We build camera stations for laboratories and training rooms, each fitted to one customer's site. We need a small motorized pan-tilt camera head that our technicians can mount, set up and repair themselves.

1. Volume is 20 heads a year. Works cost should stay under 1,500 euros each, with no separate tooling charge.
2. It carries our USB webcam: 25 g, 29 mm wide, 59 mm high, with a rear lug just under 14 mm wide that we can fit with two M2.5 threads. It must also take other small cameras and laser pointers up to 100 g, with their centre of mass within 20 mm of the tilt axis.
3. Pan: 360° of travel at 360°/s. Tilt: 120°, from 15° below level to 105° above, at 210°/s. Both should reach full speed in about 0.2 s.
4. Smallest repeatable move: 0.03° in pan, 0.1° in tilt.
5. The body must stand on a round pad of 90 mm. Cables aside, nothing may leave a 140 mm circle as it pans. Height with the webcam: 250 mm at most, at any tilt.
6. Mass with the webcam: 1 kg at most.
7. It mounts on a 1/4-20 UNC camera screw from below, and works standing or hanging upside down. Use is indoors and dry.
8. The controller sits in a separate box that we will buy to suit. It has 12 V and 2 A to give, and one cable runs from it to the head. The webcam keeps its own USB lead.
9. After power-up the head must find its position by itself. A controller fault must not let it wind up and tear its own wiring.
10. A technician with hand tools must be able to change either motor without cutting or soldering a wire.

---

**What the numbers ask for**

1. **Loads are small; speed and fine steps set the drives.** The payload asks 0.1 kg × 9.81 × 0.02 m = 0.02 N m in tilt. The cradle itself, under 0.1 kg and within 25 mm of the axis, adds at most 0.025 N m. In pan, even if the full 0.9 kg turned at 60 mm radius, reaching 6.3 rad/s in 0.2 s would take 0.9 × 0.06² × 31 = 0.10 N m. Rotor inertia and friction come on top. I aim for 0.25 N m rated in pan and 0.14 N m in tilt.

**Layout inside a 140 mm circle**

2. **One upright, not a fork.** A fork needs a second upright and bearing, and closes the side where wider cameras go on. At 20 a year each extra machined piece costs real money. So a single 8 mm upright stands off centre, and the cradle is cantilevered from two bearings.

3. **The tilt motor folds back under the camera.** Set in line with the tilt axis outside the upright, the 39 mm gearmotor would start 31 mm from the pan axis and reach 70 mm before any coupling. That uses up the circle. Placed low and pointing inward, with a belt up the outside, it leaves the belt cover's corner at √(52² + 29²) = 59.5 mm.

4. **The pan motor stands beside the spindle.** The base is an 80 mm cylinder. The motor hangs 24.1 mm off centre, with the bearings and ribbon coil above it. The cap's top is at 101 mm and the tilt axis at 170 mm.

**Drives that step finely**

5. **Geared DC servos, each with a last belt stage.** A 1.8° stepper on the pan belt alone moves 0.68° a step, so 0.03° would rest on more than 20 microsteps that shift under load. Coreless DC motors with encoders count instead. Putting the belt after the preloaded gearhead divides the gearhead's remaining play by the belt ratio.
   - Pan: 33 × 48/18 = 88:1. Full speed is 60 × 88 = 5,280 rpm, and 256 lines give 0.004° a count. Torque is 3.8 mN m × 88 × 0.76 = 0.25 N m.
   - Tilt: 67 × 32/14 = 153:1. Full speed is 5,360 rpm, and 64 lines give 0.009° a count. Torque is 1.3 mN m × 153 × 0.71 = 0.14 N m.

6. **Belt pull is kept close to the gearhead.** Each pinion's hub points away from the gearhead, so the belt pulls 5.8 mm (pan) and 6.3 mm (tilt) from its face. Rated torque pulls 0.25/0.0153 = 16 N and 0.14/0.0102 = 14 N. I tension to 18 N and 15 N, so neither belt slackens at rated torque. At peak torque one side does, and whether a tooth then skips is to be tested. The pan motor plate slides on slots; the tilt belt housing slides on the upright.

7. **Bearing pairs without play.** The pan axis has two flanged 10 × 19 × 5 bearings with centres 15 mm apart. A peak belt pull of 30 N loads the lower one with 30 × 27.7/15 = 55 N. Tilt uses 6 × 13 × 5 bearings, 8.5 mm between centres. A spacer lapped 0.01 mm under the gap between the inner rings preloads each pair when the nut or end screw closes the stack.

**A full turn without tearing wires**

8. **A coiled ribbon, not a slip ring.** Travel is limited to one turn, so the price aim decides for a six-wire ribbon in 3.75 loose turns under the cap. Each end is folded at 45° and clamped, so only the coil moves. I estimate it is good for 220° each way.

9. **A floating stop ring.** Two plain pins would meet short of a full turn by their own widths. An acetal ring between them moves 17.5° each way, which gives 370° between hard stops. Its collar runs 0.3 mm under the coil carrier, so it stays on its pin when the head hangs. In tilt, a screw head on the cradle arm meets the upright 2° past each end. Pan homes by a vane in an optical switch, tilt by a low-current stall on its down stop.

**Making 20 a year**

10. **Machine from stock.** A 5,000 euro mould spread over five years' heads would add 50 euros to each for one piece. So no made piece is cast or moulded.
    - Turned 6061: bottom plate, deck, cap, bearing housing and both large pulleys. The base tube is turned 6063, thinned from 5 to 2 mm between its screw lands, which saves about 80 g.
    - Milled 6061: foot plate, upright, belt housing and cover, motor plate, ribbon clamps, cradle arm, shelf and holder. Inside corners suit a 4 mm cutter.
    - Turned 303 stainless: spindle, tilt shaft and spacers.
    - Laser-cut 304 sheet: pulley flange, home vane and coil carrier, the last two bent.
    - Milled acetal: stop ring. Cut EPDM: ribbon pads. FR4: junction board.
    - Bought: gearmotors, pinions, belts, bearings, screws, dowels, standoffs, tripod insert, connectors, optical switch, safety cord and its screw link.

**Cables**

11. **Every harness has a plug.** The tilt ribbon plugs in at the encoder and at the board, and its small plug passes the cap's 9 mm hole. The pan ribbon and the 5 mm control cable plug into the board. A P-clip takes the pull on the control cable. The USB lead hangs free.

12. **A hung head gets a safety cord.** Pan reversals could work the one tripod screw loose, and without a cord the head would then fall on whoever is below. So the base tube has two 8 mm holes, side by side in its 5 mm thick lower land, with their edges to be rounded by hand (still sharp in the model).
   - Cord: 2 mm stainless, 0.6 m long, with a pressed eye at each end, supplied in the box with a screw link. With the bottom plate off it goes in by one hole and out by the other. The link then closes it round a fixing apart from the tripod screw, with at most 50 mm of slack.
   - Jerk: the fall brings 0.9 × 9.81 × 0.05 = 0.44 J. Two strands 300 mm long, each with 1.7 mm² of steel at 100 kN/mm², give 1,130 N/mm. The peak is √(2 × 1,130,000 × 0.44) = 1,000 N, or 500 N a strand.
   - Strength: the cord must break at 2,000 N or more, since the bends at the holes may cost it half. The fixing must hold 1,000 N. The tube wall has 4 × 5 × 5 = 100 mm² in shear, so it sees 10 N/mm².

**Assembly**

1. Bond the upper bearing into its housing. Add spindle, spacer and lower bearing.
2. Clamp the ribbon's inner fold to the drum and screw on the deck.
3. From below add pulley, belt, loose flange, vane and nut, then standoffs and board.
4. Slide the pan motor and its plate in, tension the belt, lock the plate and plug in.
5. Lower the unit into the tube. Connect the control cable and close the bottom.
6. On the open deck lay the stop ring, carrier and coil, and clamp the outer fold.
7. Bond the inner tilt bearing into the upright. Pass the ribbon's free plug up through the cap, and bolt on the turret of cap, foot plate and upright.
8. Push the cradle through its bearing. Add spacer, outer bearing, pulley and end screw.
9. Fit the tilt motor with its housing and belt, tension it, close the cover and plug in the encoder. Screw on the webcam from the rear.

For service, the pan motor leaves through a bay in the board with only the bottom plate off, and a straight key reaches its two plate screws. The tilt motor comes away with its belt housing.

**Check against the brief**

1. Cost: not costed; quotes for all pieces and the assembly hours must be summed against 1,500 euros before release. Stock machining, the single upright and the coiled ribbon serve it. Tooling charge: none needed.
2. Webcam and payload: met. The lug fits a 14 mm gap and takes two M2.5 screws. Gravity asks under 0.05 N m of tilt's 0.14. Other loads use four M2 holes on 24 × 25 mm.
3. Travel: met, 360° and 120° inside the stops. Speeds: not shown. They need 5,280 and 5,360 rpm, to be checked against the motors' curves under load at 12 V. The 0.2 s: to be tested.
4. Smallest move: to be tested. The counts are 0.004° and 0.009°.
5. Size: met. Body 80 mm, swept circle 119 mm, height about 221 mm at the worst tilt.
6. Mass: met, 825 g with webcam, and under 0.9 kg with the safety cord and its link, against 1 kg.
7. Mount: met, 1/4-20 insert with its flange inside. Running upside down: to be tested. Hung over people, the head must have its safety cord on, to catch it if pan reversals work that one screw loose. By the sum above the jerk is 1,000 N, shared by two strands that each break at 2,000 N or more.
8. Supply: met at 12 V, 5.5 W rated; the motor limits of 0.7 and 0.35 A total 1.05 A. The encoders and the home switch also need 5 V, about 50 mA, which the brief doesn't offer. That is open: the buyer must agree to a box with 5 V, or the board needs a regulator.
9. Homing: to be tested. Wiring: to be tested; the stops stand at 185° each way against an estimated 220° for the coil.
10. Service: met, provided that a spare pan motor is stocked with its ribbon and plug already fitted.

Also open:
- At peak tilt torque the belt pulls 0.3/0.0102 = 29 N on a gearhead rated for 20 N at 6 mm. Its current limit must drop until the peak is under 20 × 6/6.3 × 0.0102 = 0.19 N m, or the gearhead must be stronger.
- Pan's peak of 29.5 N sits just under its 30 N rating, but 0.7 A is twice the rated current and allows about 33 N. That limit must drop to 0.6 A, which allows about 28 N.

Trade-offs I accept:
- There is no brake. With power off, only friction holds the tilt.
- Against dust the moving joints have only bearing shields and, under the cap, a 0.5 mm gap. The two cord holes leave the base open too.
- The free USB lead needs slack for a full turn.
- The spacers need hand lapping.

design.py (build123d, millimetres) builds the pieces and their assembly, and ends with product, the parts list, where each made piece names the folder of its shop programs. Its other words: bodies: what moves as one, the first standing still; joins: how the copies of a body hold; joints: a tree, each at 0 in the pose drawn; stops: copies that meet at the end of a range; couples: gears, screws, belts and cables; followers: pushed along until they touch; cables: drawn only; order: each copy with the way it comes from, and how far; show: about six seconds of the product at work; pushed: stays until it is moved on; yearly: how many are made in a year; spec: the ratings, loads, sizes and flows of such a product; drives: what moves each axis; tools: tool points with their payload. Part 1 of 3:

FILE: design.py
"""Small portable pan-tilt camera head: two DC servo axes, each with a gearmotor and a toothed belt."""
import functools
from math import acos, asin, atan2, cos, degrees, hypot, pi, radians, sin, sqrt

from build123d import *


# ---- Standard sizes
PITCH = {1.6: 0.35, 2: 0.4, 2.5: 0.45, 3: 0.5}  # ISO 261 coarse
CLEAR = {1.6: 1.8, 2: 2.2, 2.5: 2.7, 3: 3.4}  # ISO 273
CBORE = {1.6: 3.4, 2: 4.3, 3: 6}
CAP_HEAD = {1.6: (3, 1.5), 2: (3.8, 1.5), 2.5: (4.5, 2), 3: (5.5, 2.5)}  # ISO 4762: head, key
SET_KEY = {2: 0.9, 2.5: 1.3, 3: 1.5}  # ISO 4026
EDGE, LEAD_IN = 0.3, 0.5
SLIP, SLIDE, BOND, PRESS = 0.04, 0.01, 0.02, 0.02  # play of a spigot and of a journal (g6), room for retaining compound, grip on a dowel
BELT_PITCH, BELT_W, BELT_BACK, CORD_DEPTH = 2, 4, 0.63, 0.254  # 2GT
GROOVE_R, GROOVE_DEPTH, TOOTH_R, TEETH_W = 0.6, 0.76, 0.55, 5  # 2GT

# ---- Base
BODY_D, TUBE_H = 80, 74
TUBE_BORE, TUBE_WALL, TUBE_WAIST, TUBE_RAMP = 70, 2, (18, 63), 3  # thinned between the screw lands
BOTTOM_T, DECK_RIM, SPIGOT_H = 5, 4, 2
TUBE_Z = BOTTOM_T
DECK_Z = TUBE_Z + TUBE_H - SPIGOT_H
DECK_T = DECK_RIM + SPIGOT_H
DECK_TOP = DECK_Z + DECK_T
RIM_SCREW_R, RIM_NOTCH_D, RIM_NOTCH_H, RIM_THREAD = 37.5, 7, 2.8, 7.5
DECK_SCREW_A, BOTTOM_SCREW_A = -45, -58
DECK_CBORE = 3.2
RECESS_D, RECESS_FLOOR = 67, 3  # clears the pan motor wherever it is slid
INSERT_BOSS_D, INSERT_D, INSERT_H, TRIPOD_D = 20, 10, 9, 6.35  # 1/4-20 UNC tripod thread in an M10x1 insert
ENTRY_A, ENTRY_Z, ENTRY_D, ENTRY_SPOT_D, ENTRY_SPOT_R = 75, 14, 8, 12, 37  # cable entry
CONTROL_CABLE_D, CABLE_SQUEEZE = 5, 0.2
CORD_HOLE_A, CORD_HOLE_D = (208, 232), 8  # a hung head's safety cord goes in by one hole and out by the other; the cord and its link are bought, and left out of the model

# ---- Cap
CAP_GAP, CAP_H, CAP_CHAMFER = 0.5, 17.5, 2
CAP_WALL, CAP_ROOF = 2, 3
CAP_Z = DECK_TOP + CAP_GAP
CAP_TOP = CAP_Z + CAP_H
CEILING = CAP_TOP - CAP_ROOF
RIBBON_HOLE_D, RIBBON_HOLE_R = 9, 33
RIBBON_PITCH, RIBBON_T, WIRES = 1.27, 1, 6  # high-flex 0.05 inch ribbon, 0.9 to 1 thick

# ---- The ribbon's coil under the cap, its carrier and its two clamps
COIL_Z, FOLD_R = 87.3, 1.5  # a 45 degree fold of this radius bends each wire to 3
CARRIER_T, CARRIER_D, CARRIER_REACH, CARRIER_RELIEF_D = 1.5, 31, 30.5, 3
CARRIER_Z = CEILING - CARRIER_T
CLAMP_W, CLAMP_T, CLAMP_ROUND, CLAMP_SKIRT, CLAMP_WEB, CLAMP_SCREW_X = 22, 5.5, 2, 3.8, 2.5, 8
CARRIER_CLAMP_H, CARRIER_SCREW_Y = 9.7, 6.3
PAD_SIZE, PAD_X, PAD_SQUEEZE = (4, 7.4, 1.5), 8, 0.35  # the rubber is squeezed 23% by the thickest ribbon and 17% by the thinnest
FOLD_ROOM = (9, 2 * FOLD_R + RIBBON_T + 0.1)  # width, depth
PAD_ROOM = (3.9, RIBBON_T + PAD_SIZE[2] - PAD_SQUEEZE)  # reach from the ribbon's middle, depth

# ---- Pan bearings, spindle and stop
PAN_BEARING = (10, 19, 5, 21, 1)  # F6800ZZ: bore, outside, width, flange, flange width
PAN_BEARING_TOP, PAN_BEARING_BOTTOM = 90, 70
HOUSING_Z = PAN_BEARING_BOTTOM + PAN_BEARING[4]
HOUSING_FLANGE_D, DRUM_D, JOURNAL_D, HOUSING_MOUTH_D = 50, 35, 25, 21.5
DRUM_TOP, HOUSING_TOP = 92, CARRIER_Z - 0.5
HOUSING_SCREW_R, HOUSING_SCREW_A, HOUSING_FLAT, DRUM_CORNER_R = 21.5, (90, 200, 340), 13.5, 5
RIBBON_SLOT = (23, 20.5)  # width, reach from the centre
NOSE_H, DRAW = 0.5, 0.5  # a pulley's nose bears on the inner ring alone, and its shaft stops short, so that the nut or screw draws the stack tight
SPINDLE_HEAD_D, SPINDLE_SHOULDER_D, SPINDLE_END_D, SPINDLE_FLAT = 15, 12, 8, 3.3
SPINDLE_Z, SPINDLE_THREAD_TOP, SPINDLE_STEP = 50, 57, PAN_BEARING_BOTTOM + DRAW
PILOT_D, PILOT_H, HUB_SCREW_R = 5, 6, 5
HUB_PIN_D, HUB_PIN_AT, HUB_PIN_SEAT = 2, (-HUB_SCREW_R, 0), 4  # the carrier and the cap go on the spindle one way only
RING_D, RING_T, RING_COLLAR_D, RING_TAB_W, RING_LIFT, RING_PLAY, RING_SLOT_W = 40, 2.2, 31, 5, 0.3, 17.5, 2.9
RING_H = CARRIER_Z - RING_LIFT - DRUM_TOP
PIN_D, FIXED_PIN_R, CAP_PIN_R, CAP_PIN_Z = 2.5, 15.2, 17.5, DRUM_TOP + RING_T + 0.5

# ---- Pan drive
PAN_TEETH, PAN_BELT_TEETH = (48, 18), 59
PAN_GEARHEAD, PAN_MOTOR, PAN_ENCODER = (16, 18), (17, 25), (16, 5)  # diameter, length
PAN_MOTOR_PILOT, PAN_MOTOR_SCREW_R, PAN_SHAFT_L, MOTOR_SHAFT_D, MOTOR_SHAFT_FLAT = (7, 1.5), 6.5, 13, 3, 1.2
POST_H, POST_Y, TENSION_TRAVEL, PINION_GAP = 20, 16, 1.4, 0.3
PLATE_T, PLATE_CBORE, PLATE_CORNER_R = 3, 1.7, 3
PLATE_BACK, PLATE_END, PLATE_NOSE = -6, (4, 20), (9.3, 5)  # from the motor's axis
PLATE_Z = DECK_Z - POST_H - PLATE_T
SHEET_T, PAN_FLANGE_D, PAN_FLANGE_T, PAN_HUB_D, PAN_SET_Z = 1, 32, 1, 18, 3.6
PAN_TEETH_Z = PLATE_Z + PLATE_T + PINION_GAP
PAN_BELT_Z = PAN_TEETH_Z + TEETH_W / 2
PAN_PULLEY_H = PAN_BEARING_BOTTOM - PAN_TEETH_Z
PAN_HUB_H = PAN_PULLEY_H - TEETH_W - PAN_FLANGE_T
VANE_D, VANE_R, VANE_W, VANE_DROP = 15, 13, 5, 13
VANE_Z = PAN_TEETH_Z - 2 * SHEET_T
STANDOFF_H, STANDOFF_R, STANDOFF_A = 40, 29, 60
BOARD_D, BOARD_T, BOARD_BAY, BOARD_NOTCH = 66, 1.6, (14, 41), (12, 26)  # the motor, its plate and the key for its screws pass through the bay
BOARD_TOP = DECK_Z - STANDOFF_H
BOARD_UNDER = BOARD_TOP - BOARD_T
CONTROL_SOCKET_AT, PAN_SOCKET_AT, TILT_SOCKET_AT, HOME_SENSOR_AT = (0, 13), (0, 0), (0, -14.5), (SHEET_T / 2 - VANE_R, 0)
RIBBON_DROP_Y, RIBBON_PLUG_DROP = -28, 11.5

# ---- Foot plate and upright
FOOT_T, FOOT_END, FOOT_CORNER, FOOT_REBATE, FOOT_CBORE, CAP_SCREW_X = 6, 9.5, 2, 1, 3.5, -10.5
FOOT_TOP = CAP_TOP + FOOT_T
TILT_Y, TILT_Z, TILT_POSE = 2.5, 170, 6
UPRIGHT_W, UPRIGHT_T, UPRIGHT_IN = 30, 8, -23
UPRIGHT_X = UPRIGHT_IN - UPRIGHT_T
UPRIGHT_BOTTOM = FOOT_TOP - FOOT_REBATE - TILT_Z
UPRIGHT_SCREW_U = 10
MOUNT_U, MOUNT_V, GUIDE_PIN_AT, GUIDE_PIN_D, LIP_SCREW_V = 6, -51, (6, -38.5), 3, -28.5
TILT_RANGE, OVERTRAVEL = (-15, 105), 2  # 120 degrees in all
STOP_SCREW_AT = (-3, 17.5)
STOP_R, STOP_LEAD = hypot(*STOP_SCREW_AT), degrees(atan2(*STOP_SCREW_AT))
DOWN_STOP_V, UP_STOP_V = (STOP_R * cos(radians(STOP_LEAD + a)) - CAP_HEAD[2.5][0] / 2 for a in (TILT_RANGE[0] - OVERTRAVEL, TILT_RANGE[1] + OVERTRAVEL))
LUG = (4, 5)  # up stop on the rear edge
INSIDE_R = 2.2  # inside corners for a 4 mm cutter

# ---- Tilt bearings and shaft
TILT_BEARING = (6, 13, 5, 15, 1.1)  # F686ZZ
BOSS_D, BOSS_H, SHAFT_ROOM_D, SHAFT_ROOM_H = 18, 7.9, 25, 4.6
SHAFT_FLANGE_D, SHAFT_FLANGE_T, SHAFT_SHOULDER_D, SHAFT_PILOT_H, SHAFT_FLAT = 24, 3.5, 7.6, 2, 2.5
TILT_SPACER_D, TILT_HUB_D, TILT_HUB_H, TILT_RECESS_D, END_WASHER = 8, 14, 2.3, 8, (2.7, 7.5, 0.8)
TILT_SET_Z, TILT_SET_FLAT, TILT_SET_A = 4.5, 8.8, -67.5  # the set screw sits in the 44 degrees of the pulley that the belt never reaches
TILT_PULLEY_H = TILT_HUB_H + TEETH_W
TILT_PULLEY_X = UPRIGHT_X - BOSS_H - TILT_BEARING[4]
TILT_BELT_X = TILT_PULLEY_X - TILT_HUB_H - TEETH_W / 2
END_WASHER_X = TILT_PULLEY_X - TILT_PULLEY_H + END_WASHER[2]
SHAFT_END_X = END_WASHER_X + DRAW
TILT_TEETH, TILT_BELT_TEETH = (32, 14), 78

# ---- Belt housing, cover and tilt motor
CASE_T, CASE_FLANGE_T, COVER_T, COVER_WALL, COVER_CBORE, COVER_BOSS_R = 11, 2.5, 10, 1.5, 3, 3
CASE_X = UPRIGHT_X - CASE_T
COVER_X = CASE_X - COVER_T
CASE_TOP, CASE_BOTTOM, CASE_FRONT, CASE_NOSE, CASE_KNEE = 13, -64.5, -17, -31.5, -40
CASE_REAR = UPRIGHT_W / 2
CASE_TOP_CORNER, CASE_CHIN, MOTOR_BOSS_TOP, MOTOR_BOSS_CORNER, MOTOR_BOSS_FILLET = 6.5, 3, -41.5, 1.5, 3.2
CASE_ROOM, CASE_ROOM_D, CASE_FLOOR, CASE_OPENING_D = (-14, 9.5, -62), 23, 2.5, 21.6  # front, rear, bottom
COVER_SCREWS = [(-19, -5), (-27.8, -38.5), (12, -16), (12, -61.5)]
TILT_MOTOR_U, MOTOR_SEAT, MOTOR_WEB, MOTOR_BORE_D = -22.5, 3.5, 1.6, 14
TILT_MOTOR_X = CASE_X + MOTOR_SEAT
TILT_MOTOR_D, TILT_GEARHEAD_L, TILT_CAN_L, TILT_COLLAR, TILT_ENCODER = 13, 16.5, 8, (13.6, 6.5), (12.4, 8)
TILT_MOTOR_PILOT, TILT_MOTOR_SCREW_R, TILT_SHAFT_L = (6, 1), 4.75, 12
PINION_FLANGE_T, PINION_TEETH_W = 0.5, 4.6
PAN_PINION, TILT_PINION = (None, 9, 4), (12, 8, 3)  # flange, hub, hub length
COVER_RELIEF = (11, 0.5)  # clears the pinion's hub

# ---- Cradle and webcam
ARM_X, ARM_T, ARM_TOP, ARM_CORNER, ARM_SCREW_R, ARM_CBORE = -22.5, 4, 20, 9, 9.5, 2.1
CRADLE_W, SHELF_T, SHELF_TOP, SHELF_END, SHELF_REBATE, SHELF_CORNER, SHELF_SCREW_U, SHELF_HOLE_AT = 30, 5, -19.5, 14.5, 0.5, 0.5, 8, (12, 12.5)
HOLDER_W, CHEEK_T, HOLDER_BASE_T, HOLDER_FRONT, CHEEK_FRONT, CHEEK_REAR, CHEEK_TOP, CHEEK_CORNER = 24, 5, 5, -10, 2, 7.5, 12, 1.5
CAMERA_X = SHELF_END - HOLDER_W / 2
CHEEK_X, CHEEK_U = (HOLDER_W - CHEEK_T) / 2, (CHEEK_FRONT + CHEEK_REAR) / 2
HOLDER_PIN_U = -7
BRIDGE_FRONT, BRIDGE_H, BRIDGE_CORNER_R, CAMERA_SCREW_X = 4, 8, 3.2, 3.5  # joins the cheeks behind the webcam
CAMERA_SCREW_V = CHEEK_TOP - BRIDGE_H / 2
LENS_V, WEBCAM_SEAM_U, WEBCAM_W, WEBCAM_TOP, WEBCAM_FRONT, WEBCAM_BACK, LENS_OUT, FASCIA_W = 6, -7.5, 29, 44, 4.5, 5.5, 11, 23

DOWN = (Align.CENTER, Align.CENTER, Align.MAX)
UP = (Align.CENTER, Align.CENTER, Align.MIN)


# ---- Belt geometry
def pitch_r(teeth):
    return teeth * BELT_PITCH / (2 * pi)


def tip_r(teeth):
    return pitch_r(teeth) - CORD_DEPTH


def centre_distance(teeth, belt_teeth):
    big, small = map(pitch_r, teeth)
    distance = 50
    for _ in range(30):
        lean = asin((big - small) / distance)
        distance = (belt_teeth * BELT_PITCH - pi * (big + small) - 2 * lean * (big - small)) / (2 * cos(lean))
    return distance


PAN_MOTOR_R = centre_distance(PAN_TEETH, PAN_BELT_TEETH)
TILT_CENTRES = centre_distance(TILT_TEETH, TILT_BELT_TEETH)
TILT_MOTOR_AT = (TILT_MOTOR_U, -sqrt(TILT_CENTRES**2 - TILT_MOTOR_U**2))
TILT_BELT_A = degrees(atan2(TILT_MOTOR_AT[1], TILT_MOTOR_AT[0]))


def polar(radius, angle):
    return radius * cos(radians(angle)), radius * sin(radians(angle))


def three(radius, first):
    return [polar(radius, first + 120 * k) for k in range(3)]


def at_height(points, z):
    return [(x, y, z) for x, y in points]


def under(points, z):
    """Places on a face that looks down."""
    return [Location((x, y, z), (180, 0, 0)) for x, y in points]


# ---- Features
def broken(profile):
    """The (diameter, z) points of a turned outline; a third number is a 45 degree chamfer on that corner."""
    points = []
    for k, (d, z, *size) in enumerate(profile):
        if not size:
            points.append((d, z))
            continue
        for other in (profile[k - 1], profile[(k + 1) % len(profile)]):
            way = Vector((other[0] - d) / 2, other[1] - z).normalized() * size[0]
            points.append((d + 2 * way.X, z + way.Y))
    return points


def half_section(profile):
    with BuildSketch(Plane.XZ) as section:
        Polygon(*[(d / 2, z) for d, z in broken(profile)], align=None)
    return section.sketch


def blind_hole(d, depth):
    Cylinder(d / 2, depth, align=DOWN, mode=Mode.SUBTRACT)


def lead_in(d, size=EDGE):
    Cone(d / 2 - size, d / 2 + size, 2 * size, align=DOWN, mode=Mode.SUBTRACT)


def tap_drill_depth(d, thread):
    return thread + 3 * PITCH[d]


def tapped_hole(d, thread):
    blind_hole(d, thread)
    blind_hole(d - PITCH[d], tap_drill_depth(d, thread))


def counterbored_hole(d, depth, through):
    blind_hole(CBORE[d], depth)
    blind_hole(CLEAR[d], through)


def rim_at(part, z):
    """The outer edges of the largest flat face at height z."""
    return max((f for f in part.faces().filter_by(Plane.XY) if abs(f.center().Z - z) < 1e-4), key=lambda f: f.area).outer_wire().edges()


def near(vertices, *points):
    return [vertices.sort_by_distance((*p, 0))[0] for p in points]


def pulley_grooves(teeth):
    with BuildSketch() as grooves:
        with PolarLocations(tip_r(teeth) - GROOVE_DEPTH + 1, teeth):
            SlotOverall(2, 2 * GROOVE_R)
    return grooves.sketch


# ---- Base
BOTTOM_PROFILE = [(0, 0), (BODY_D, 0, LEAD_IN), (BODY_D, BOTTOM_T, EDGE), (TUBE_BORE - 2 * SLIP, BOTTOM_T), (TUBE_BORE - 2 * SLIP, BOTTOM_T + SPIGOT_H, LEAD_IN),
                  (INSERT_BOSS_D, BOTTOM_T + SPIGOT_H), (INSERT_BOSS_D, INSERT_H, EDGE), (0, INSERT_H)]


def make_bottom_plate():
    with BuildPart() as plate:
        revolve(half_section(BOTTOM_PROFILE), Axis.Z)
        Hole(INSERT_D / 2)
        with BuildSketch(Plane.XY.offset(RECESS_FLOOR)):
            Circle(RECESS_D / 2)
            Circle(INSERT_BOSS_D / 2 + 1, mode=Mode.SUBTRACT)
        extrude(amount=INSERT_H, mode=Mode.SUBTRACT)
        with Locations(*under(three(RIM_SCREW_R, BOTTOM_SCREW_A), 0)):
            CounterBoreHole(CLEAR[2.5] / 2, RIM_NOTCH_D / 2, RIM_NOTCH_H)
    return plate.part


TUBE_PROFILE = [(TUBE_BORE, 0, LEAD_IN), (BODY_D, 0, EDGE), (BODY_D, TUBE_H, EDGE), (TUBE_BORE, TUBE_H, LEAD_IN),
                (TUBE_BORE, TUBE_WAIST[1]), (BODY_D - 2 * TUBE_WALL, TUBE_WAIST[1] - TUBE_RAMP), (BODY_D - 2 * TUBE_WALL, TUBE_WAIST[0] + TUBE_RAMP), (TUBE_BORE, TUBE_WAIST[0])]


def make_base_tube():
    with BuildPart() as tube:
        revolve(half_section(TUBE_PROFILE), Axis.Z)
        with Locations(*at_height(three(RIM_SCREW_R, DECK_SCREW_A), TUBE_H), *under(three(RIM_SCREW_R, BOTTOM_SCREW_A), 0)):
            tapped_hole(2.5, RIM_THREAD)
        with Locations(Plane((*polar(BODY_D / 2, ENTRY_A), ENTRY_Z - TUBE_Z), z_dir=(*polar(1, ENTRY_A), 0))):
            CounterBoreHole(ENTRY_D / 2, ENTRY_SPOT_D / 2, BODY_D / 2 - ENTRY_SPOT_R, depth=10)
        with Locations(*[radial(BODY_D / 2, a, ENTRY_Z - TUBE_Z) for a in CORD_HOLE_A]):
            blind_hole(CORD_HOLE_D, 10)
    return tube.part


DECK_PROFILE = [(DRUM_D, 0, LEAD_IN), (TUBE_BORE - 2 * SLIP, 0, LEAD_IN), (TUBE_BORE - 2 * SLIP, SPIGOT_H), (BODY_D, SPIGOT_H, EDGE), (BODY_D, DECK_T, EDGE), (DRUM_D, DECK_T, EDGE)]


HOUSING_SCREWS = [polar(HOUSING_SCREW_R, a) for a in HOUSING_SCREW_A]
POSTS, STANDOFFS = [(PAN_MOTOR_R, side * POST_Y) for side in (-1, 1)], three(STANDOFF_R, STANDOFF_A)


def ribbon_slot():
    with BuildSketch() as slot:
        with Locations((0, -RIBBON_SLOT[1])):
            RectangleRounded(RIBBON_SLOT[0], 10, INSIDE_R, align=(Align.CENTER, Align.MIN))
    return slot.sketch


def make_deck():
    with BuildPart() as deck:
        revolve(half_section(DECK_PROFILE), Axis.Z)
        with Locations(*at_height(three(RIM_SCREW_R, DECK_SCREW_A), DECK_T)):
            CounterBoreHole(CLEAR[2.5] / 2, RIM_NOTCH_D / 2, RIM_NOTCH_H)
        with Locations(*at_height(HOUSING_SCREWS, DECK_T)):
            counterbored_hole(3, DECK_CBORE, DECK_T)
        with Locations(*POSTS, *STANDOFFS):
            Hole(3 / 2)
        extrude(ribbon_slot(), DECK_T, mode=Mode.SUBTRACT)
    return deck.part


CAP_PROFILE = [(BODY_D - 2 * CAP_WALL, 0, EDGE), (BODY_D, 0, EDGE), (BODY_D, CAP_H, CAP_CHAMFER), (PILOT_D, CAP_H), (PILOT_D, CAP_H - CAP_ROOF, EDGE), (BODY_D - 2 * CAP_WALL, CAP_H - CAP_ROOF)]
LOOSE_PIN_D, HUB_PIN_HOLE_D, HUB_PIN_LEAD_IN = PIN_D + 0.05, HUB_PIN_D + 0.1, 0.2


def make_cap():
    with BuildPart() as cap:
        revolve(half_section(CAP_PROFILE), Axis.Z)
        with Locations((0, 0, CAP_H)):
            with PolarLocations(HUB_SCREW_R, 3):
                Hole(CLEAR[2] / 2)
            with Locations((CAP_SCREW_X, 0)):
                Hole(2 / 2)
            with Locations((-CAP_PIN_R, 0)):
                Hole((PIN_D - PRESS) / 2)
            with Locations((RIBBON_HOLE_R, 0)):
                CounterSinkHole(RIBBON_HOLE_D / 2, RIBBON_HOLE_D / 2 + EDGE, counter_sink_angle=90)
        with Locations(*under([HUB_PIN_AT], CAP_H - CAP_ROOF)):
            Hole(HUB_PIN_HOLE_D / 2)
            lead_in(HUB_PIN_HOLE_D, HUB_PIN_LEAD_IN)
    return cap.part


# ---- Pan axis
HOUSING_H, HOUSING_FLANGE_T, DRUM_H = HOUSING_TOP - HOUSING_Z, DECK_Z - HOUSING_Z, DRUM_TOP - HOUSING_Z
HOUSING_SEAT_H = PAN_BEARING_TOP - PAN_BEARING[4] - HOUSING_Z
PAN_SEAT_D = PAN_BEARING[1] + BOND
HOUSING_PROFILE = [(PAN_SEAT_D, 0, EDGE), (HOUSING_FLANGE_D, 0, EDGE), (HOUSING_FLANGE_D, HOUSING_FLANGE_T, EDGE), (DRUM_D - SLIP, HOUSING_FLANGE_T), (DRUM_D - SLIP, DRUM_H, LEAD_IN),
                   (JOURNAL_D, DRUM_H), (JOURNAL_D, HOUSING_H, LEAD_IN), (HOUSING_MOUTH_D, HOUSING_H, EDGE), (HOUSING_MOUTH_D, HOUSING_SEAT_H), (PAN_SEAT_D, HOUSING_SEAT_H, EDGE)]
CLAMP_SCREWS = [(side * CLAMP_SCREW_X, -HOUSING_FLAT, HOUSING_FLANGE_T / 2) for side in (-1, 1)]
PIN_SEAT, CLAMP_THREAD = 4, 4.2


def drum_outline():
    """The ribbon's coil winds on the drum, and runs round a soft corner onto the flat where it is clamped."""
    with BuildSketch() as outline:
        Circle((DRUM_D - SLIP) / 2)
        with Locations((0, -HOUSING_FLAT)):
            Rectangle(DRUM_D, DRUM_D, align=(Align.CENTER, Align.MAX), mode=Mode.SUBTRACT)
        fillet(outline.vertices().group_by(Axis.Y)[0], DRUM_CORNER_R)
    return outline.sketch


def make_bearing_housing():
    with BuildPart() as housing:
        revolve(half_section(HOUSING_PROFILE), Axis.Z)
        with Locations((0, -HOUSING_FLAT, 0)):
            Box(HOUSING_FLANGE_D, HOUSING_FLANGE_D, HOUSING_FLANGE_T, align=(Align.CENTER, Align.MAX, Align.MIN), mode=Mode.SUBTRACT)
        with BuildSketch(Plane.XY.offset(HOUSING_FLANGE_T)):
            Rectangle(HOUSING_FLANGE_D, HOUSING_FLANGE_D, align=(Align.CENTER, Align.MAX))
            add(drum_outline(), mode=Mode.SUBTRACT)
        extrude(amount=DRUM_H - HOUSING_FLANGE_T, mode=Mode.SUBTRACT)
        with Locations(*HOUSING_SCREWS):
            Hole(3 / 2)
        with Locations((-FIXED_PIN_R, 0, DRUM_H)):
            blind_hole(PIN_D - PRESS, PIN_SEAT)
        with Locations(*[Location(at, (90, 0, 0)) for at in CLAMP_SCREWS]):
            tapped_hole(2, CLAMP_THREAD)
    return housing.part


def spacer_profile(bearing, outside, span):
    """Between the inner rings of two bearings whose outer faces lie span apart. It is lapped on assembly to 0.01 under their gap, as gauged with the rings pushed together to take up the play, which preloads the pair."""
    bore, length = bearing[0] + 0.1, span - 2 * bearing[2]
    return [(bore, 0, 0.2), (outside, 0), (outside, length), (bore, length, 0.2)]


PAN_SPACER_PROFILE = spacer_profile(PAN_BEARING, SPINDLE_SHOULDER_D, PAN_BEARING_TOP - PAN_BEARING_BOTTOM)


def make_pan_spacer():
    with BuildPart() as spacer:
        revolve(half_section(PAN_SPACER_PROFILE), Axis.Z)
    return spacer.part


SPINDLE_TOP, SPINDLE_SEAT, SPINDLE_NECK, HUB_THREAD = (CARRIER_Z - SPINDLE_Z, PAN_BEARING_TOP - SPINDLE_Z, SPINDLE_STEP - SPINDLE_Z, 3.6)
SPINDLE_PROFILE = [(0, 0), (SPINDLE_END_D - 0.02, 0, 0.7), (SPINDLE_END_D - 0.02, SPINDLE_NECK), (PAN_BEARING[0] - SLIDE, SPINDLE_NECK, EDGE), (PAN_BEARING[0] - SLIDE, SPINDLE_SEAT), (SPINDLE_SHOULDER_D, SPINDLE_SEAT),
                   (SPINDLE_SHOULDER_D, SPINDLE_SEAT + 0.5), (SPINDLE_HEAD_D, SPINDLE_SEAT + 0.5, EDGE), (SPINDLE_HEAD_D, SPINDLE_TOP, EDGE), (PILOT_D - SLIP, SPINDLE_TOP),
                   (PILOT_D - SLIP, SPINDLE_TOP + PILOT_H, LEAD_IN), (0, SPINDLE_TOP + PILOT_H)]
SPINDLE_FLAT_H = PAN_BEARING_BOTTOM - PAN_SET_Z + 2 - SPINDLE_Z


def make_pan_spindle():
    with BuildPart() as spindle:
        revolve(half_section(SPINDLE_PROFILE), Axis.Z)
        with Locations((SPINDLE_FLAT, 0, 0)):
            Box(2, SPINDLE_END_D, SPINDLE_FLAT_H, align=(Align.MIN, Align.CENTER, Align.MIN), mode=Mode.SUBTRACT)
        with Locations(*at_height(three(HUB_SCREW_R, 0), SPINDLE_TOP)):
            tapped_hole(2, HUB_THREAD)
        with Locations((*HUB_PIN_AT, SPINDLE_TOP)):
            blind_hole(HUB_PIN_D - PRESS, HUB_PIN_SEAT)
    return spindle.part


RING_BORE = JOURNAL_D + 0.3
RING_SLOT_A = RING_PLAY - degrees((RING_SLOT_W - PIN_D) / 2 / FIXED_PIN_R)


def stop_ring_slot():
    with BuildSketch() as slot:
        SlotArc(Edge.make_three_point_arc(*[(*polar(FIXED_PIN_R, 180 + k * RING_SLOT_A), 0) for k in (-1, 0, 1)]), RING_SLOT_W)
    return slot.sketch


def stop_ring_collar():
    """The collar, and the tab that the cap's pin meets."""
    with BuildSketch() as collar:
        Circle(RING_D / 2)
        Rectangle(RING_D, RING_TAB_W, align=(Align.MIN, Align.CENTER), mode=Mode.INTERSECT)
        Circle(RING_COLLAR_D / 2)
        fillet(near(collar.vertices(), *[(RING_COLLAR_D / 2, side * RING_TAB_W) for side in (-1, 1)]), 1.1)
    return collar.sketch


def make_stop_ring():
    """Floats between the two stop pins, so that the pan axis has 370 degrees between its stops. Its collar runs under the coil carrier, which keeps it on the fixed pin any way up."""
    with BuildPart() as ring:
        Cylinder(RING_D / 2, RING_T, align=UP)
        extrude(stop_ring_collar(), RING_H)
        Hole(RING_BORE / 2)
        extrude(stop_ring_slot(), RING_H, mode=Mode.SUBTRACT)
    return ring.part


# A clamp seats on z = 0, over the middle of a fold. The ribbon comes from the coil along -x, passes under the pad, is folded, and leaves along +y.
RIBBON_CLAMP_H = COIL_Z - HOUSING_Z
RIBBON_CLAMP_HOLES = [(side * CLAMP_SCREW_X, RIBBON_CLAMP_H - HOUSING_FLANGE_T / 2) for side in (-1, 1)]
CARRIER_CLAMP_HOLES = [(-CLAMP_SCREW_X, 0), (CLAMP_SCREW_X, CARRIER_SCREW_Y)]


def clamp_outline(height):
    with BuildSketch() as outline:
        with Locations((0, -CLAMP_SKIRT)):
            Rectangle(CLAMP_W, CLAMP_SKIRT + height, align=(Align.CENTER, Align.MIN))
    return outline.sketch


def fold_clamp(height, holes):
    with BuildPart() as clamp:
        extrude(clamp_outline(height), CLAMP_T)
        fillet(rim_at(clamp.part, CLAMP_T).filter_by(Axis.Y), CLAMP_ROUND)
        Box(FOLD_ROOM[0], 2 * height, FOLD_ROOM[1], align=UP, mode=Mode.SUBTRACT)
        Box(CLAMP_W, 2 * PAD_ROOM[0], PAD_ROOM[1], align=(Align.MIN, Align.CENTER, Align.MIN), mode=Mode.SUBTRACT)
        with Locations(*at_height(holes, CLAMP_T)):
            counterbored_hole(2, CLAMP_T - CLAMP_WEB, CLAMP_T)
    return clamp.part


def make_ribbon_clamp():
    """Holds the coil's fixed end to the drum."""
    return fold_clamp(RIBBON_CLAMP_H, RIBBON_CLAMP_HOLES)


def make_carrier_clamp():
    """Holds the coil's turning end to the carrier."""
    return fold_clamp(CARRIER_CLAMP_H, CARRIER_CLAMP_HOLES)


def make_ribbon_pad():
    with BuildPart() as pad:
        with BuildSketch():
            RectangleRounded(*PAD_SIZE[:2], 0.5)
        extrude(amount=PAD_SIZE[2])
    return pad.part


CARRIER_DROP = CARRIER_Z - COIL_Z + CLAMP_SKIRT
CARRIER_SCREWS = [(CARRIER_REACH, x, COIL_Z + y - CARRIER_Z) for x, y in CARRIER_CLAMP_HOLES]


def carrier_holes():
    with BuildSketch() as holes:
        with PolarLocations(HUB_SCREW_R, 3):
            Circle(CLEAR[2] / 2)
        with Locations((CAP_SCREW_X, 0)):
            Circle(CARRIER_RELIEF_D / 2)
    return holes.sketch


def make_coil_carrier():
    """Turns with the spindle, so that the coil is laid and clamped in the open and stays when the cap is lifted."""
    inside = CARRIER_REACH - CARRIER_T
    with BuildPart() as carrier:
        Cylinder(CARRIER_D / 2, CARRIER_T, align=UP)
        with BuildSketch(Plane.XZ) as arm:
            Polygon((0, 0), (inside, 0), (inside, -CARRIER_DROP), (CARRIER_REACH, -CARRIER_DROP), (CARRIER_REACH, CARRIER_T), (0, CARRIER_T), align=None)
            fillet(near(arm.vertices(), (inside, 0)), CARRIER_T)
            fillet(near(arm.vertices(), (CARRIER_REACH, CARRIER_T)), 2 * CARRIER_T)
        extrude(amount=CLAMP_W / 2, both=True)
        extrude(carrier_holes(), CARRIER_T, mode=Mode.SUBTRACT)
        Hole(PILOT_D / 2)
        with Locations(HUB_PIN_AT):
            Hole(HUB_PIN_HOLE_D / 2)
        with Locations(*[Location(at, (0, 90, 0)) for at in CARRIER_SCREWS]):
            blind_hole(2, CARRIER_T)
    return carrier.part


PAN_MOTOR_HOLES = three(PAN_MOTOR_SCREW_R, 0)
PLATE_SLOTS = [(0, side * POST_Y) for side in (-1, 1)]


def motor_plate_outline():
    half = [PLATE_NOSE, PLATE_END, (PLATE_BACK, PLATE_END[1])]
    with BuildSketch() as outline:
        Polygon(*half, *[(x, -y) for x, y in reversed(half)], align=None)
        fillet(outline.vertices(), PLATE_CORNER_R)
    return outline.sketch


def tension_slot(rotation):
    with BuildSketch() as slot:
        SlotCenterToCenter(TENSION_TRAVEL, CLEAR[3], rotation=rotation)
    return slot.sketch


def make_motor_plate():
    """About the motor's axis. It slides on two slots to tension the pan belt; with only the bottom plate off, a straight key reaches both screws."""
    with BuildPart() as plate:
        extrude(motor_plate_outline(), PLATE_T)
        Hole(PAN_MOTOR_PILOT[0] / 2)
        with Locations(*under([(0, 0)], 0)):
            lead_in(PAN_MOTOR_PILOT[0])
        with Locations(*at_height(PAN_MOTOR_HOLES, PLATE_T)):
            counterbored_hole(1.6, PLATE_CBORE, PLATE_T)
        with BuildSketch():
            with Locations(*PLATE_SLOTS):
                add(tension_slot(0))
        extrude(amount=PLATE_T, mode=Mode.SUBTRACT)
    return plate.part


PAN_PULLEY_PROFILE = [(SPINDLE_END_D, 0, EDGE), (SPINDLE_SHOULDER_D, 0), (SPINDLE_SHOULDER_D, NOSE_H), (PAN_HUB_D, NOSE_H, EDGE), (PAN_HUB_D, PAN_HUB_H), (PAN_FLANGE_D, PAN_HUB_H),
                      (PAN_FLANGE_D, PAN_HUB_H + PAN_FLANGE_T), (2 * tip_r(PAN_TEETH[0]), PAN_HUB_H + PAN_FLANGE_T), (2 * tip_r(PAN_TEETH[0]), PAN_PULLEY_H), (SPINDLE_END_D, PAN_PULLEY_H, EDGE)]
SET_SCREW_A = (0, -90)


def radial(radius, angle, z):
    """A place on a hub's side that looks outward."""
    return Location(Plane((*polar(radius, angle), z), z_dir=(*polar(1, angle), 0)))


def make_pan_pulley():
    """Hangs teeth down. Its lower flange is a loose disc that goes on after the belt."""
    with BuildPart() as pulley:
        revolve(half_section(PAN_PULLEY_PROFILE), Axis.Z)
        extrude(Pos(Z=PAN_PULLEY_H) * pulley_grooves(PAN_TEETH[0]), -TEETH_W, mode=Mode.SUBTRACT)
        with Locations(*[radial(PAN_HUB_D / 2, a, PAN_SET_Z) for a in SET_SCREW_A]):
            blind_hole(3, PAN_HUB_D / 2 - 2)
    return pulley.part


def make_pulley_flange():
    with BuildPart() as flange:
        Cylinder(PAN_FLANGE_D / 2, SHEET_T, align=UP)
        Hole(SPINDLE_END_D / 2 + 0.1)
    return flange.part


def vane_hole():
    with BuildSketch() as hole:
        Circle(SPINDLE_END_D / 2 + 0.1)
        with Locations((SPINDLE_FLAT + 0.1, 0)):
            Rectangle(2, SPINDLE_END_D, align=(Align.MIN, Align.CENTER), mode=Mode.SUBTRACT)
    return hole.sketch


def make_home_vane():
    with BuildPart() as vane:
        Cylinder(VANE_D / 2, SHEET_T, align=UP)
        with BuildSketch(Plane.XZ) as flag:
            Polygon((0, 0), (0, SHEET_T), (-VANE_R, SHEET_T), (-VANE_R, -VANE_DROP), (SHEET_T - VANE_R, -VANE_DROP), (SHEET_T - VANE_R, 0), align=None)
            fillet(near(flag.vertices(), (SHEET_T - VANE_R, 0)), SHEET_T)
            fillet(near(flag.vertices(), (-VANE_R, SHEET_T)), 2 * SHEET_T)
        extrude(amount=VANE_W / 2, both=True)
        extrude(vane_hole(), SHEET_T, mode=Mode.SUBTRACT)
    return vane.part


def board_outline():
    """Seen from its parts side, which looks down."""
    with BuildSketch() as outline:
        Circle(BOARD_D / 2)
        with Locations((BOARD_BAY[0], 0)):
            RectangleRounded(BOARD_D, BOARD_BAY[1], 3, align=(Align.MIN, Align.CENTER), mode=Mode.SUBTRACT)
        with Locations((0, BOARD_NOTCH[1])):
            RectangleRounded(BOARD_NOTCH[0], 12, 1.5, align=(Align.CENTER, Align.MIN), mode=Mode.SUBTRACT)
    return outline.sketch


BOARD_HOLE_D = 3.2


def make_junction_board():
    with BuildPart() as board:
        extrude(board_outline(), BOARD_T)
        with Locations(*STANDOFFS):
            Hole(BOARD_HOLE_D / 2)
    return board.part


# ---- Foot plate and upright
FOOT_PILOT_H, FOOT_PIN_H, FOOT_SCREW_CBORE, UPRIGHT_THREAD = 2, 2.8, 3.2, 7.5
FOOT_SCREWS = three(HUB_SCREW_R, 0) + [(CAP_SCREW_X, 0)]
UPRIGHT_SCREWS = [(UPRIGHT_X + UPRIGHT_T / 2, TILT_Y + side * UPRIGHT_SCREW_U) for side in (-1, 1)]


def foot_outline():
    with BuildSketch() as outline:
        with Locations((UPRIGHT_X, TILT_Y)):
            Rectangle(FOOT_END - UPRIGHT_X, UPRIGHT_W, align=(Align.MIN, Align.CENTER))
        chamfer(outline.vertices().group_by(Axis.X)[-1], FOOT_CORNER)
    return outline.sketch


def make_foot_plate():
    with BuildPart() as foot:
        extrude(foot_outline(), FOOT_T)
        chamfer(rim_at(foot.part, FOOT_T) + rim_at(foot.part, 0), EDGE)
        with Locations((UPRIGHT_IN, TILT_Y, FOOT_T)):
            Box(UPRIGHT_T, UPRIGHT_W, FOOT_REBATE, align=(Align.MAX, Align.CENTER, Align.MAX), mode=Mode.SUBTRACT)
        with Locations(*at_height(FOOT_SCREWS, FOOT_T)):
            counterbored_hole(2, FOOT_CBORE, FOOT_T)
            lead_in(CBORE[2], 0.2)
        with Locations(*under(UPRIGHT_SCREWS, 0)):
            counterbored_hole(3, FOOT_SCREW_CBORE, FOOT_T)
        with Locations(*under([(0, 0)], 0)):
            blind_hole(PILOT_D, FOOT_PILOT_H)
            lead_in(PILOT_D)
        with Locations(*under([(-CAP_PIN_R, 0)], 0)):
            blind_hole(LOOSE_PIN_D, FOOT_PIN_H)
    return foot.part


def upright_outline():
    """About the tilt axis. The front shoulder and the rear lug stop the cradle's stop screw."""
    half = UPRIGHT_W / 2
    with BuildSketch() as outline:
        Polygon((-half, UPRIGHT_BOTTOM), (half, UPRIGHT_BOTTOM), (half, UP_STOP_V - LUG[1] - LUG[0]), (half + LUG[0], UP_STOP_V - LUG[1]), (half + LUG[0], UP_STOP_V), (half, UP_STOP_V),
                (half, 0), (0, DOWN_STOP_V), (-half, DOWN_STOP_V), align=None)
        Circle(half, mode=Mode.ADD)
        fillet(near(outline.vertices(), (half, UP_STOP_V), (half, UP_STOP_V - LUG[1] - LUG[0]), (-sqrt(half**2 - DOWN_STOP_V**2), DOWN_STOP_V)), INSIDE_R)
    return outline.sketch


LIP_THREAD, TILT_SEAT_D = 5, TILT_BEARING[1] + BOND


def make_upright():
    with BuildPart() as upright:
        extrude(upright_outline(), UPRIGHT_T)
        chamfer(rim_at(upright.part, UPRIGHT_T), EDGE)
        Cylinder(BOSS_D / 2, BOSS_H, align=DOWN)  # spreads the bearings
        chamfer(rim_at(upright.part, -BOSS_H), EDGE)
        with Locations((0, 0, UPRIGHT_T)):
            CounterBoreHole(TILT_SEAT_D / 2, SHAFT_ROOM_D / 2, SHAFT_ROOM_H)
        with Locations((0, 0, UPRIGHT_T - SHAFT_ROOM_H), *under([(0, 0)], -BOSS_H)):
            lead_in(TILT_SEAT_D)
        with Locations((-MOUNT_U, MOUNT_V), (MOUNT_U, MOUNT_V)):
            Hole(3 / 2)
        with Locations(GUIDE_PIN_AT):
            Hole((GUIDE_PIN_D - PRESS) / 2)
        with Locations(*[Location((side * UPRIGHT_SCREW_U, UPRIGHT_BOTTOM, UPRIGHT_T / 2), (90, 0, 0)) for side in (-1, 1)]):
            tapped_hole(3, UPRIGHT_THREAD)
        with Locations(Location((-UPRIGHT_W / 2, LIP_SCREW_V, UPRIGHT_T / 2), (0, -90, 0))):
            tapped_hole(2, LIP_THREAD)
    return upright.part


# ---- Tilt drive
def cover_corners():
    return [(CASE_FRONT, CASE_TOP), (CASE_NOSE, CASE_KNEE), (CASE_NOSE, CASE_BOTTOM + CASE_CHIN), (CASE_NOSE + CASE_CHIN, CASE_BOTTOM), (CASE_REAR, CASE_BOTTOM),
            (CASE_REAR, CASE_TOP - CASE_TOP_CORNER), (CASE_REAR - CASE_TOP_CORNER, CASE_TOP)]


def cover_outline():
    with BuildSketch() as outline:
        Polygon(*cover_corners(), align=None)
    return outline.sketch


def housing_body_outline():
    top, _, *rest = cover_corners()
    with BuildSketch() as outline:
        Polygon(top, (CASE_FRONT, MOTOR_BOSS_TOP), (CASE_NOSE + MOTOR_BOSS_CORNER, MOTOR_BOSS_TOP), (CASE_NOSE, MOTOR_BOSS_TOP - MOTOR_BOSS_CORNER), *rest, align=None)
        fillet(near(outline.vertices(), (CASE_FRONT, MOTOR_BOSS_TOP)), MOTOR_BOSS_FILLET)
    return outline.sketch


def housing_lip():
    with BuildSketch() as lip:
        Polygon((CASE_FRONT, MOTOR_BOSS_TOP - 0.5), (-UPRIGHT_W / 2, MOTOR_BOSS_TOP - 0.5), (-UPRIGHT_W / 2, CASE_TOP), (CASE_FRONT, CASE_TOP), align=None)
    return lip.sketch


def housing_room():
    front, rear, bottom = CASE_ROOM
    with BuildSketch() as room:
        Polygon((front, bottom), (rear, bottom), (rear, 0), (front, 0), align=None)
        fillet(room.vertices(), MOTOR_BOSS_FILLET)
        Circle(CASE_ROOM_D / 2)
    return room.sketch


TILT_MOTOR_SCREWS = [(TILT_MOTOR_AT[0], TILT_MOTOR_AT[1] + side * TILT_MOTOR_SCREW_R) for side in (-1, 1)]
CASE_SLOTS = [(-MOUNT_U, MOUNT_V), (MOUNT_U, MOUNT_V), GUIDE_PIN_AT]
PINION_ROOM_D, COVER_THREAD = 13.4, 6
LIP_SLOT_PLANE = Plane((CASE_FRONT, LIP_SCREW_V, CASE_T + UPRIGHT_T / 2), x_dir=(0, 1, 0), z_dir=(-1, 0, 0))


def lip_slot():
    with BuildSketch() as slot:
        SlotCenterToCenter(TENSION_TRAVEL, CLEAR[2])
    return slot.sketch


def make_belt_housing():
    """Carries the tilt motor, and slides down the upright's front edge to tension the belt."""
    with BuildPart() as housing:
        extrude(cover_outline(), CASE_FLANGE_T)
        extrude(housing_body_outline(), CASE_T)
        extrude(housing_lip(), CASE_T + UPRIGHT_T)
        extrude(housing_room(), CASE_T - CASE_FLOOR, mode=Mode.SUBTRACT)
        Hole(CASE_OPENING_D / 2)
        with Locations((*TILT_MOTOR_AT, CASE_T)):
            CounterBoreHole(TILT_MOTOR_PILOT[0] / 2, MOTOR_BORE_D / 2, CASE_T - MOTOR_SEAT, depth=CASE_T)
        with Locations(*under([TILT_MOTOR_AT], 0)):
            blind_hole(PINION_ROOM_D, MOTOR_SEAT - MOTOR_WEB)
        with Locations(*TILT_MOTOR_SCREWS):
            Hole(CLEAR[1.6] / 2)
        with BuildSketch():
            with Locations(*CASE_SLOTS):
                add(tension_slot(90))
        extrude(amount=CASE_T, mode=Mode.SUBTRACT)
        extrude(LIP_SLOT_PLANE * lip_slot(), -3, mode=Mode.SUBTRACT)
        with Locations(*at_height(COVER_SCREWS[:2], CASE_FLANGE_T)):
            blind_hole(2, CASE_FLANGE_T)
        with Locations(*under(COVER_SCREWS[2:], 0)):
            tapped_hole(2, COVER_THREAD)
    return housing.part


def cover_room():
    with BuildSketch() as room:
        add(cover_outline())
        offset(amount=-COVER_WALL)
        with Locations(*COVER_SCREWS):
            Circle(COVER_BOSS_R, mode=Mode.SUBTRACT)
        fillet(room.vertices(), INSIDE_R)
    return room.sketch


def make_belt_cover():
    with BuildPart() as cover:
        extrude(cover_outline(), COVER_T)
        chamfer(rim_at(cover.part, 0), EDGE)
        extrude(Pos(Z=COVER_WALL) * cover_room(), COVER_T, mode=Mode.SUBTRACT)
        with Locations((*TILT_MOTOR_AT, COVER_WALL)):
            blind_hole(*COVER_RELIEF)
        with Locations(*under(COVER_SCREWS, 0)):
            counterbored_hole(2, COVER_CBORE, COVER_T)
    return cover.part


SHAFT_FACE = ARM_X - SHAFT_END_X
SHAFT_SEAT = UPRIGHT_IN - SHAFT_ROOM_H + TILT_BEARING[4] - SHAFT_END_X
SHAFT_PROFILE = [(0, 0), (TILT_BEARING[0] - SLIDE, 0, EDGE), (TILT_BEARING[0] - SLIDE, SHAFT_SEAT), (SHAFT_SHOULDER_D, SHAFT_SEAT), (SHAFT_SHOULDER_D, SHAFT_FACE - SHAFT_FLANGE_T),
                 (SHAFT_FLANGE_D, SHAFT_FACE - SHAFT_FLANGE_T, EDGE), (SHAFT_FLANGE_D, SHAFT_FACE, EDGE), (TILT_BEARING[0] - SLIP, SHAFT_FACE),
                 (TILT_BEARING[0] - SLIP, SHAFT_FACE + SHAFT_PILOT_H, LEAD_IN), (0, SHAFT_FACE + SHAFT_PILOT_H)]
SHAFT_FLAT_H, SHAFT_THREAD = TILT_PULLEY_X - SHAFT_END_X - 2, 5.5
ARM_SCREW_A = (-90, 20, 150)  # uneven, so that the shaft goes on the arm one way only
ARM_SCREWS, SHAFT_SCREWS = ([polar(ARM_SCREW_R, a - turn) for a in ARM_SCREW_A] for turn in (0, TILT_SET_A))


def make_tilt_shaft():
    with BuildPart() as shaft:
        revolve(half_section(SHAFT_PROFILE), Axis.Z)
        with Locations((SHAFT_FLAT, 0, 0)):
            Box(1, TILT_BEARING[0], SHAFT_FLAT_H, align=(Align.MIN, Align.CENTER, Align.MIN), mode=Mode.SUBTRACT)
        with Locations(*under([(0, 0)], 0)):
            tapped_hole(2.5, SHAFT_THREAD)
        with Locations(*SHAFT_SCREWS):
            Hole(2 / 2)
    return shaft.part


TILT_SPACER_PROFILE = spacer_profile(TILT_BEARING, TILT_SPACER_D, SHAFT_END_X + SHAFT_SEAT - TILT_PULLEY_X)


def make_tilt_spacer():
    with BuildPart() as spacer:
        revolve(half_section(TILT_SPACER_PROFILE), Axis.Z)
    return spacer.part


TILT_PULLEY_PROFILE = [(TILT_BEARING[0], 0, EDGE), (TILT_SPACER_D, 0), (TILT_SPACER_D, NOSE_H), (TILT_HUB_D, NOSE_H), (TILT_HUB_D, TILT_HUB_H), (2 * tip_r(TILT_TEETH[0]), TILT_HUB_H),
                       (2 * tip_r(TILT_TEETH[0]), TILT_PULLEY_H), (TILT_RECESS_D, TILT_PULLEY_H, EDGE), (TILT_RECESS_D, TILT_PULLEY_H - END_WASHER[2]), (TILT_BEARING[0], TILT_PULLEY_H - END_WASHER[2])]


def make_tilt_pulley():
    with BuildPart() as pulley:
        revolve(half_section(TILT_PULLEY_PROFILE), Axis.Z)
        extrude(Pos(Z=TILT_PULLEY_H) * pulley_grooves(TILT_TEETH[0]), -TEETH_W, mode=Mode.SUBTRACT)
        with Locations((TILT_SET_FLAT, 0, 0)):
            Box(TILT_HUB_D, TILT_HUB_D, TILT_PULLEY_H, align=(Align.MIN, Align.CENTER, Align.MIN), mode=Mode.SUBTRACT)
        with Locations(radial(TILT_SET_FLAT, 0, TILT_SET_Z)):
            blind_hole(2.5, TILT_SET_FLAT - 2)
    return pulley.part


# ---- Cradle
ARM_BOTTOM, ARM_THREAD, CHEEK_THREAD = SHELF_TOP - SHELF_REBATE, 4.5, 6
SHELF_SCREWS = [(ARM_X + ARM_T / 2, side * SHELF_SCREW_U) for side in (-1, 1)]
HOLDER_SCREWS = [(CAMERA_X + side * CHEEK_X, CHEEK_U) for side in (-1, 1)]
HOLDER_PIN_AT = (CAMERA_X + CHEEK_X, HOLDER_PIN_U)


def arm_outline():
    with BuildSketch() as outline:
        with Locations((0, ARM_BOTTOM)):
            Rectangle(CRADLE_W, ARM_TOP - ARM_BOTTOM, align=(Align.CENTER, Align.MIN))
        chamfer(outline.vertices().group_by(Axis.Y)[-1], ARM_CORNER)
    return outline.sketch


def make_cradle_arm():
    with BuildPart() as arm:
        extrude(arm_outline(), ARM_T)
        chamfer(rim_at(arm.part, ARM_T).sort_by(Axis.Y)[1:], EDGE)
        Hole(TILT_BEARING[0] / 2)
        with Locations(*under([(0, 0)], 0)):
            lead_in(TILT_BEARING[0])
        with Locations(*at_height(ARM_SCREWS, ARM_T)):
            counterbored_hole(2, ARM_CBORE, ARM_T)
        with Locations(STOP_SCREW_AT):
            Hole(2.5 / 2)
        with Locations(*[Location((u, ARM_BOTTOM, ARM_T / 2), (90, 0, 0)) for _, u in SHELF_SCREWS]):
            tapped_hole(2, ARM_THREAD)
    return arm.part

def shelf_outline():
    with BuildSketch() as outline:
        with Locations((ARM_X, 0)):
            Rectangle(SHELF_END - ARM_X, CRADLE_W, align=(Align.MIN, Align.CENTER))
        chamfer(outline.vertices().group_by(Axis.X)[-1], SHELF_CORNER)
    return outline.sketch


SHELF_HOLES = [(a * SHELF_HOLE_AT[0], b * SHELF_HOLE_AT[1]) for a in (-1, 1) for b in (-1, 1)]


def make_cradle_shelf():
    with BuildPart() as shelf:
        extrude(shelf_outline(), SHELF_T)
        chamfer(rim_at(shelf.part, 0), EDGE)
        with Locations((ARM_X, 0, SHELF_T)):
            Box(ARM_T, CRADLE_W, SHELF_REBATE, align=(Align.MIN, Align.CENTER, Align.MAX), mode=Mode.SUBTRACT)
        with Locations(*SHELF_SCREWS, *HOLDER_SCREWS):
            Hole(CLEAR[2] / 2)
        with Locations(*SHELF_HOLES):  # M2, for other cameras and laser pointers
            Hole(2 / 2)
        with Locations(HOLDER_PIN_AT):  # the pin comes away with the holder, and leaves the shelf flat
            Hole(LOOSE_PIN_D / 2)
    return shelf.part


CHEEK_H, CHEEK_GAP = CHEEK_TOP - SHELF_TOP, HOLDER_W - 2 * CHEEK_T
CAMERA_SCREWS = [(side * CAMERA_SCREW_X, CHEEK_REAR, CAMERA_SCREW_V - SHELF_TOP) for side in (-1, 1)]


def holder_side():
    with BuildSketch() as side:
        Polygon((HOLDER_FRONT, 0), (CHEEK_REAR, 0), (CHEEK_REAR, CHEEK_H), (CHEEK_FRONT, CHEEK_H), (CHEEK_FRONT, HOLDER_BASE_T), (HOLDER_FRONT, HOLDER_BASE_T), align=None)
        chamfer(side.vertices().group_by(Axis.Y)[-1], CHEEK_CORNER)
    return side.sketch


def holder_window():
    """Between the cheeks, under the bridge, and open below."""
    with BuildSketch(Plane.XZ) as window:
        with Locations((0, CHEEK_H - BRIDGE_H)):
            RectangleRounded(CHEEK_GAP, CHEEK_H - BRIDGE_H + BRIDGE_CORNER_R + 1, BRIDGE_CORNER_R, align=(Align.CENTER, Align.MAX))
    return window.sketch


def make_camera_holder():
    """The webcam's lug sits between the cheeks and on the bridge; two screws hold it from the rear."""
    with BuildPart() as holder:
        extrude(Plane.YZ * holder_side(), HOLDER_W / 2, both=True)
        extrude(Pos(Y=CHEEK_REAR) * holder_window(), CHEEK_REAR - CHEEK_FRONT + 1, mode=Mode.SUBTRACT)
        with Locations((0, BRIDGE_FRONT, CHEEK_H)):
            Box(CHEEK_GAP, BRIDGE_FRONT, 2 * BRIDGE_H, align=(Align.CENTER, Align.MAX, Align.MAX), mode=Mode.SUBTRACT)
        with Locations(*under([(-CHEEK_X, CHEEK_U), (CHEEK_X, CHEEK_U)], 0)):
            tapped_hole(2, CHEEK_THREAD)
        with Locations((CHEEK_X, HOLDER_PIN_U)):
            Hole((PIN_D - PRESS) / 2)
        with Locations(*[Location(at, (-90, 0, 0)) for at in CAMERA_SCREWS]):
            Hole(CLEAR[2.5] / 2)
    return holder.part


# ---- Bought: fasteners
def key_socket(key, top, depth):
    with BuildSketch(Plane.XY.offset(top - depth)) as socket:
        RegularPolygon(key / 2, 6, major_radius=False)
    return socket.sketch


@functools.cache
def make_cap_screw(d, length):
    head, key = CAP_HEAD[d]
    with BuildPart() as screw:
        revolve(half_section([(0, -length), (d, -length, 0.12 * d), (d, 0), (head, 0), (head, d, 0.1 * d), (0, d)]), Axis.Z)
        extrude(key_socket(key, d, 0.55 * d), d, mode=Mode.SUBTRACT)
    return screw.part


@functools.cache
def make_set_screw(d, length):
    with BuildPart() as screw:
        revolve(half_section([(0, -length), (d, -length, 0.12 * d), (d, 0), (0, 0)]), Axis.Z)
        extrude(key_socket(SET_KEY[d], 0, 0.55 * d), d, mode=Mode.SUBTRACT)
    return screw.part


def make_pan_head_screw(d=2, length=6):
    with BuildPart() as screw:
        revolve(half_section([(0, -length), (d, -length, 0.12 * d), (d, 0), (2 * d, 0), (2 * d, 0.8 * d), (0, 0.8 * d)]), Axis.Z)
        fillet(rim_at(screw.part, 0.8 * d), 0.45 * d)
        with BuildSketch(Plane.XY.offset(0.8 * d)):
            Rectangle(d, d / 4)
            Rectangle(d / 4, d)
        extrude(amount=-0.45 * d, mode=Mode.SUBTRACT)
    return screw.part


@functools.cache
def make_dowel(d, length):
    with BuildPart() as dowel:
        revolve(half_section([(0, 0), (d, 0, 0.1 * d), (d, length, 0.1 * d), (0, length)]), Axis.Z)
    return dowel.part


def make_washer(bore, outside, thickness):
    with BuildPart() as washer:
        Cylinder(outside / 2, thickness, align=UP)
        Hole(bore / 2)
    return washer.part


HEAT_INSERT = (2.5, 3.5, 4)  # thread, outside, length


def make_heat_insert():
    with BuildPart() as insert:
        Cylinder(HEAT_INSERT[1] / 2, HEAT_INSERT[2], align=DOWN)
        Hole(HEAT_INSERT[0] / 2)
    return insert.part


NUT_H = 4


def make_spindle_nut():
    with BuildPart() as nut:
        extrude(key_socket(13, NUT_H, NUT_H), NUT_H)
        revolve(half_section([(SPINDLE_END_D, 0), (15.1, 0, 1), (15.1, NUT_H, 1), (SPINDLE_END_D, NUT_H)]), Axis.Z, mode=Mode.INTERSECT)
    return nut.part


STANDOFF_STUD, STANDOFF_THREAD, CLIP_STANDOFF_H = 5, 7, 18


@functools.cache
def make_standoff(height):
    with BuildPart() as standoff:
        extrude(key_socket(5.5, height, height), height)
        Cylinder(3 / 2, height + STANDOFF_STUD, align=UP)
        with Locations(*under([(0, 0)], 0)):
            blind_hole(3, STANDOFF_THREAD)
    return standoff.part


INSERT_SUNK = 0.2


def make_tripod_insert():
    with BuildPart() as insert:
        revolve(half_section([(TRIPOD_D, INSERT_SUNK, LEAD_IN), (INSERT_D, INSERT_SUNK, LEAD_IN), (INSERT_D, INSERT_H), (14, INSERT_H), (14, INSERT_H + 1.5, EDGE), (TRIPOD_D, INSERT_H + 1.5)]), Axis.Z)
        with Locations((0, 0, INSERT_H + 1.5)):
            Box(14, 1.2, 1, align=DOWN, mode=Mode.SUBTRACT)
    return insert.part


GROMMET_GROOVE = 2.5


def make_grommet():
    flange, lip = ENTRY_SPOT_D - 1, 1.5
    with BuildPart() as grommet:
        revolve(half_section([(CONTROL_CABLE_D, -GROMMET_GROOVE - lip), (flange, -GROMMET_GROOVE - lip, 1), (flange, -GROMMET_GROOVE), (ENTRY_D, -GROMMET_GROOVE), (ENTRY_D, 0), (flange, 0),
                              (flange, 2 * lip, 1), (CONTROL_CABLE_D, 2 * lip)]), Axis.Z)
    return grommet.part


P_CLIP_Z, P_CLIP_T, P_CLIP_W = BOARD_UNDER - CLIP_STANDOFF_H, 0.8, 6
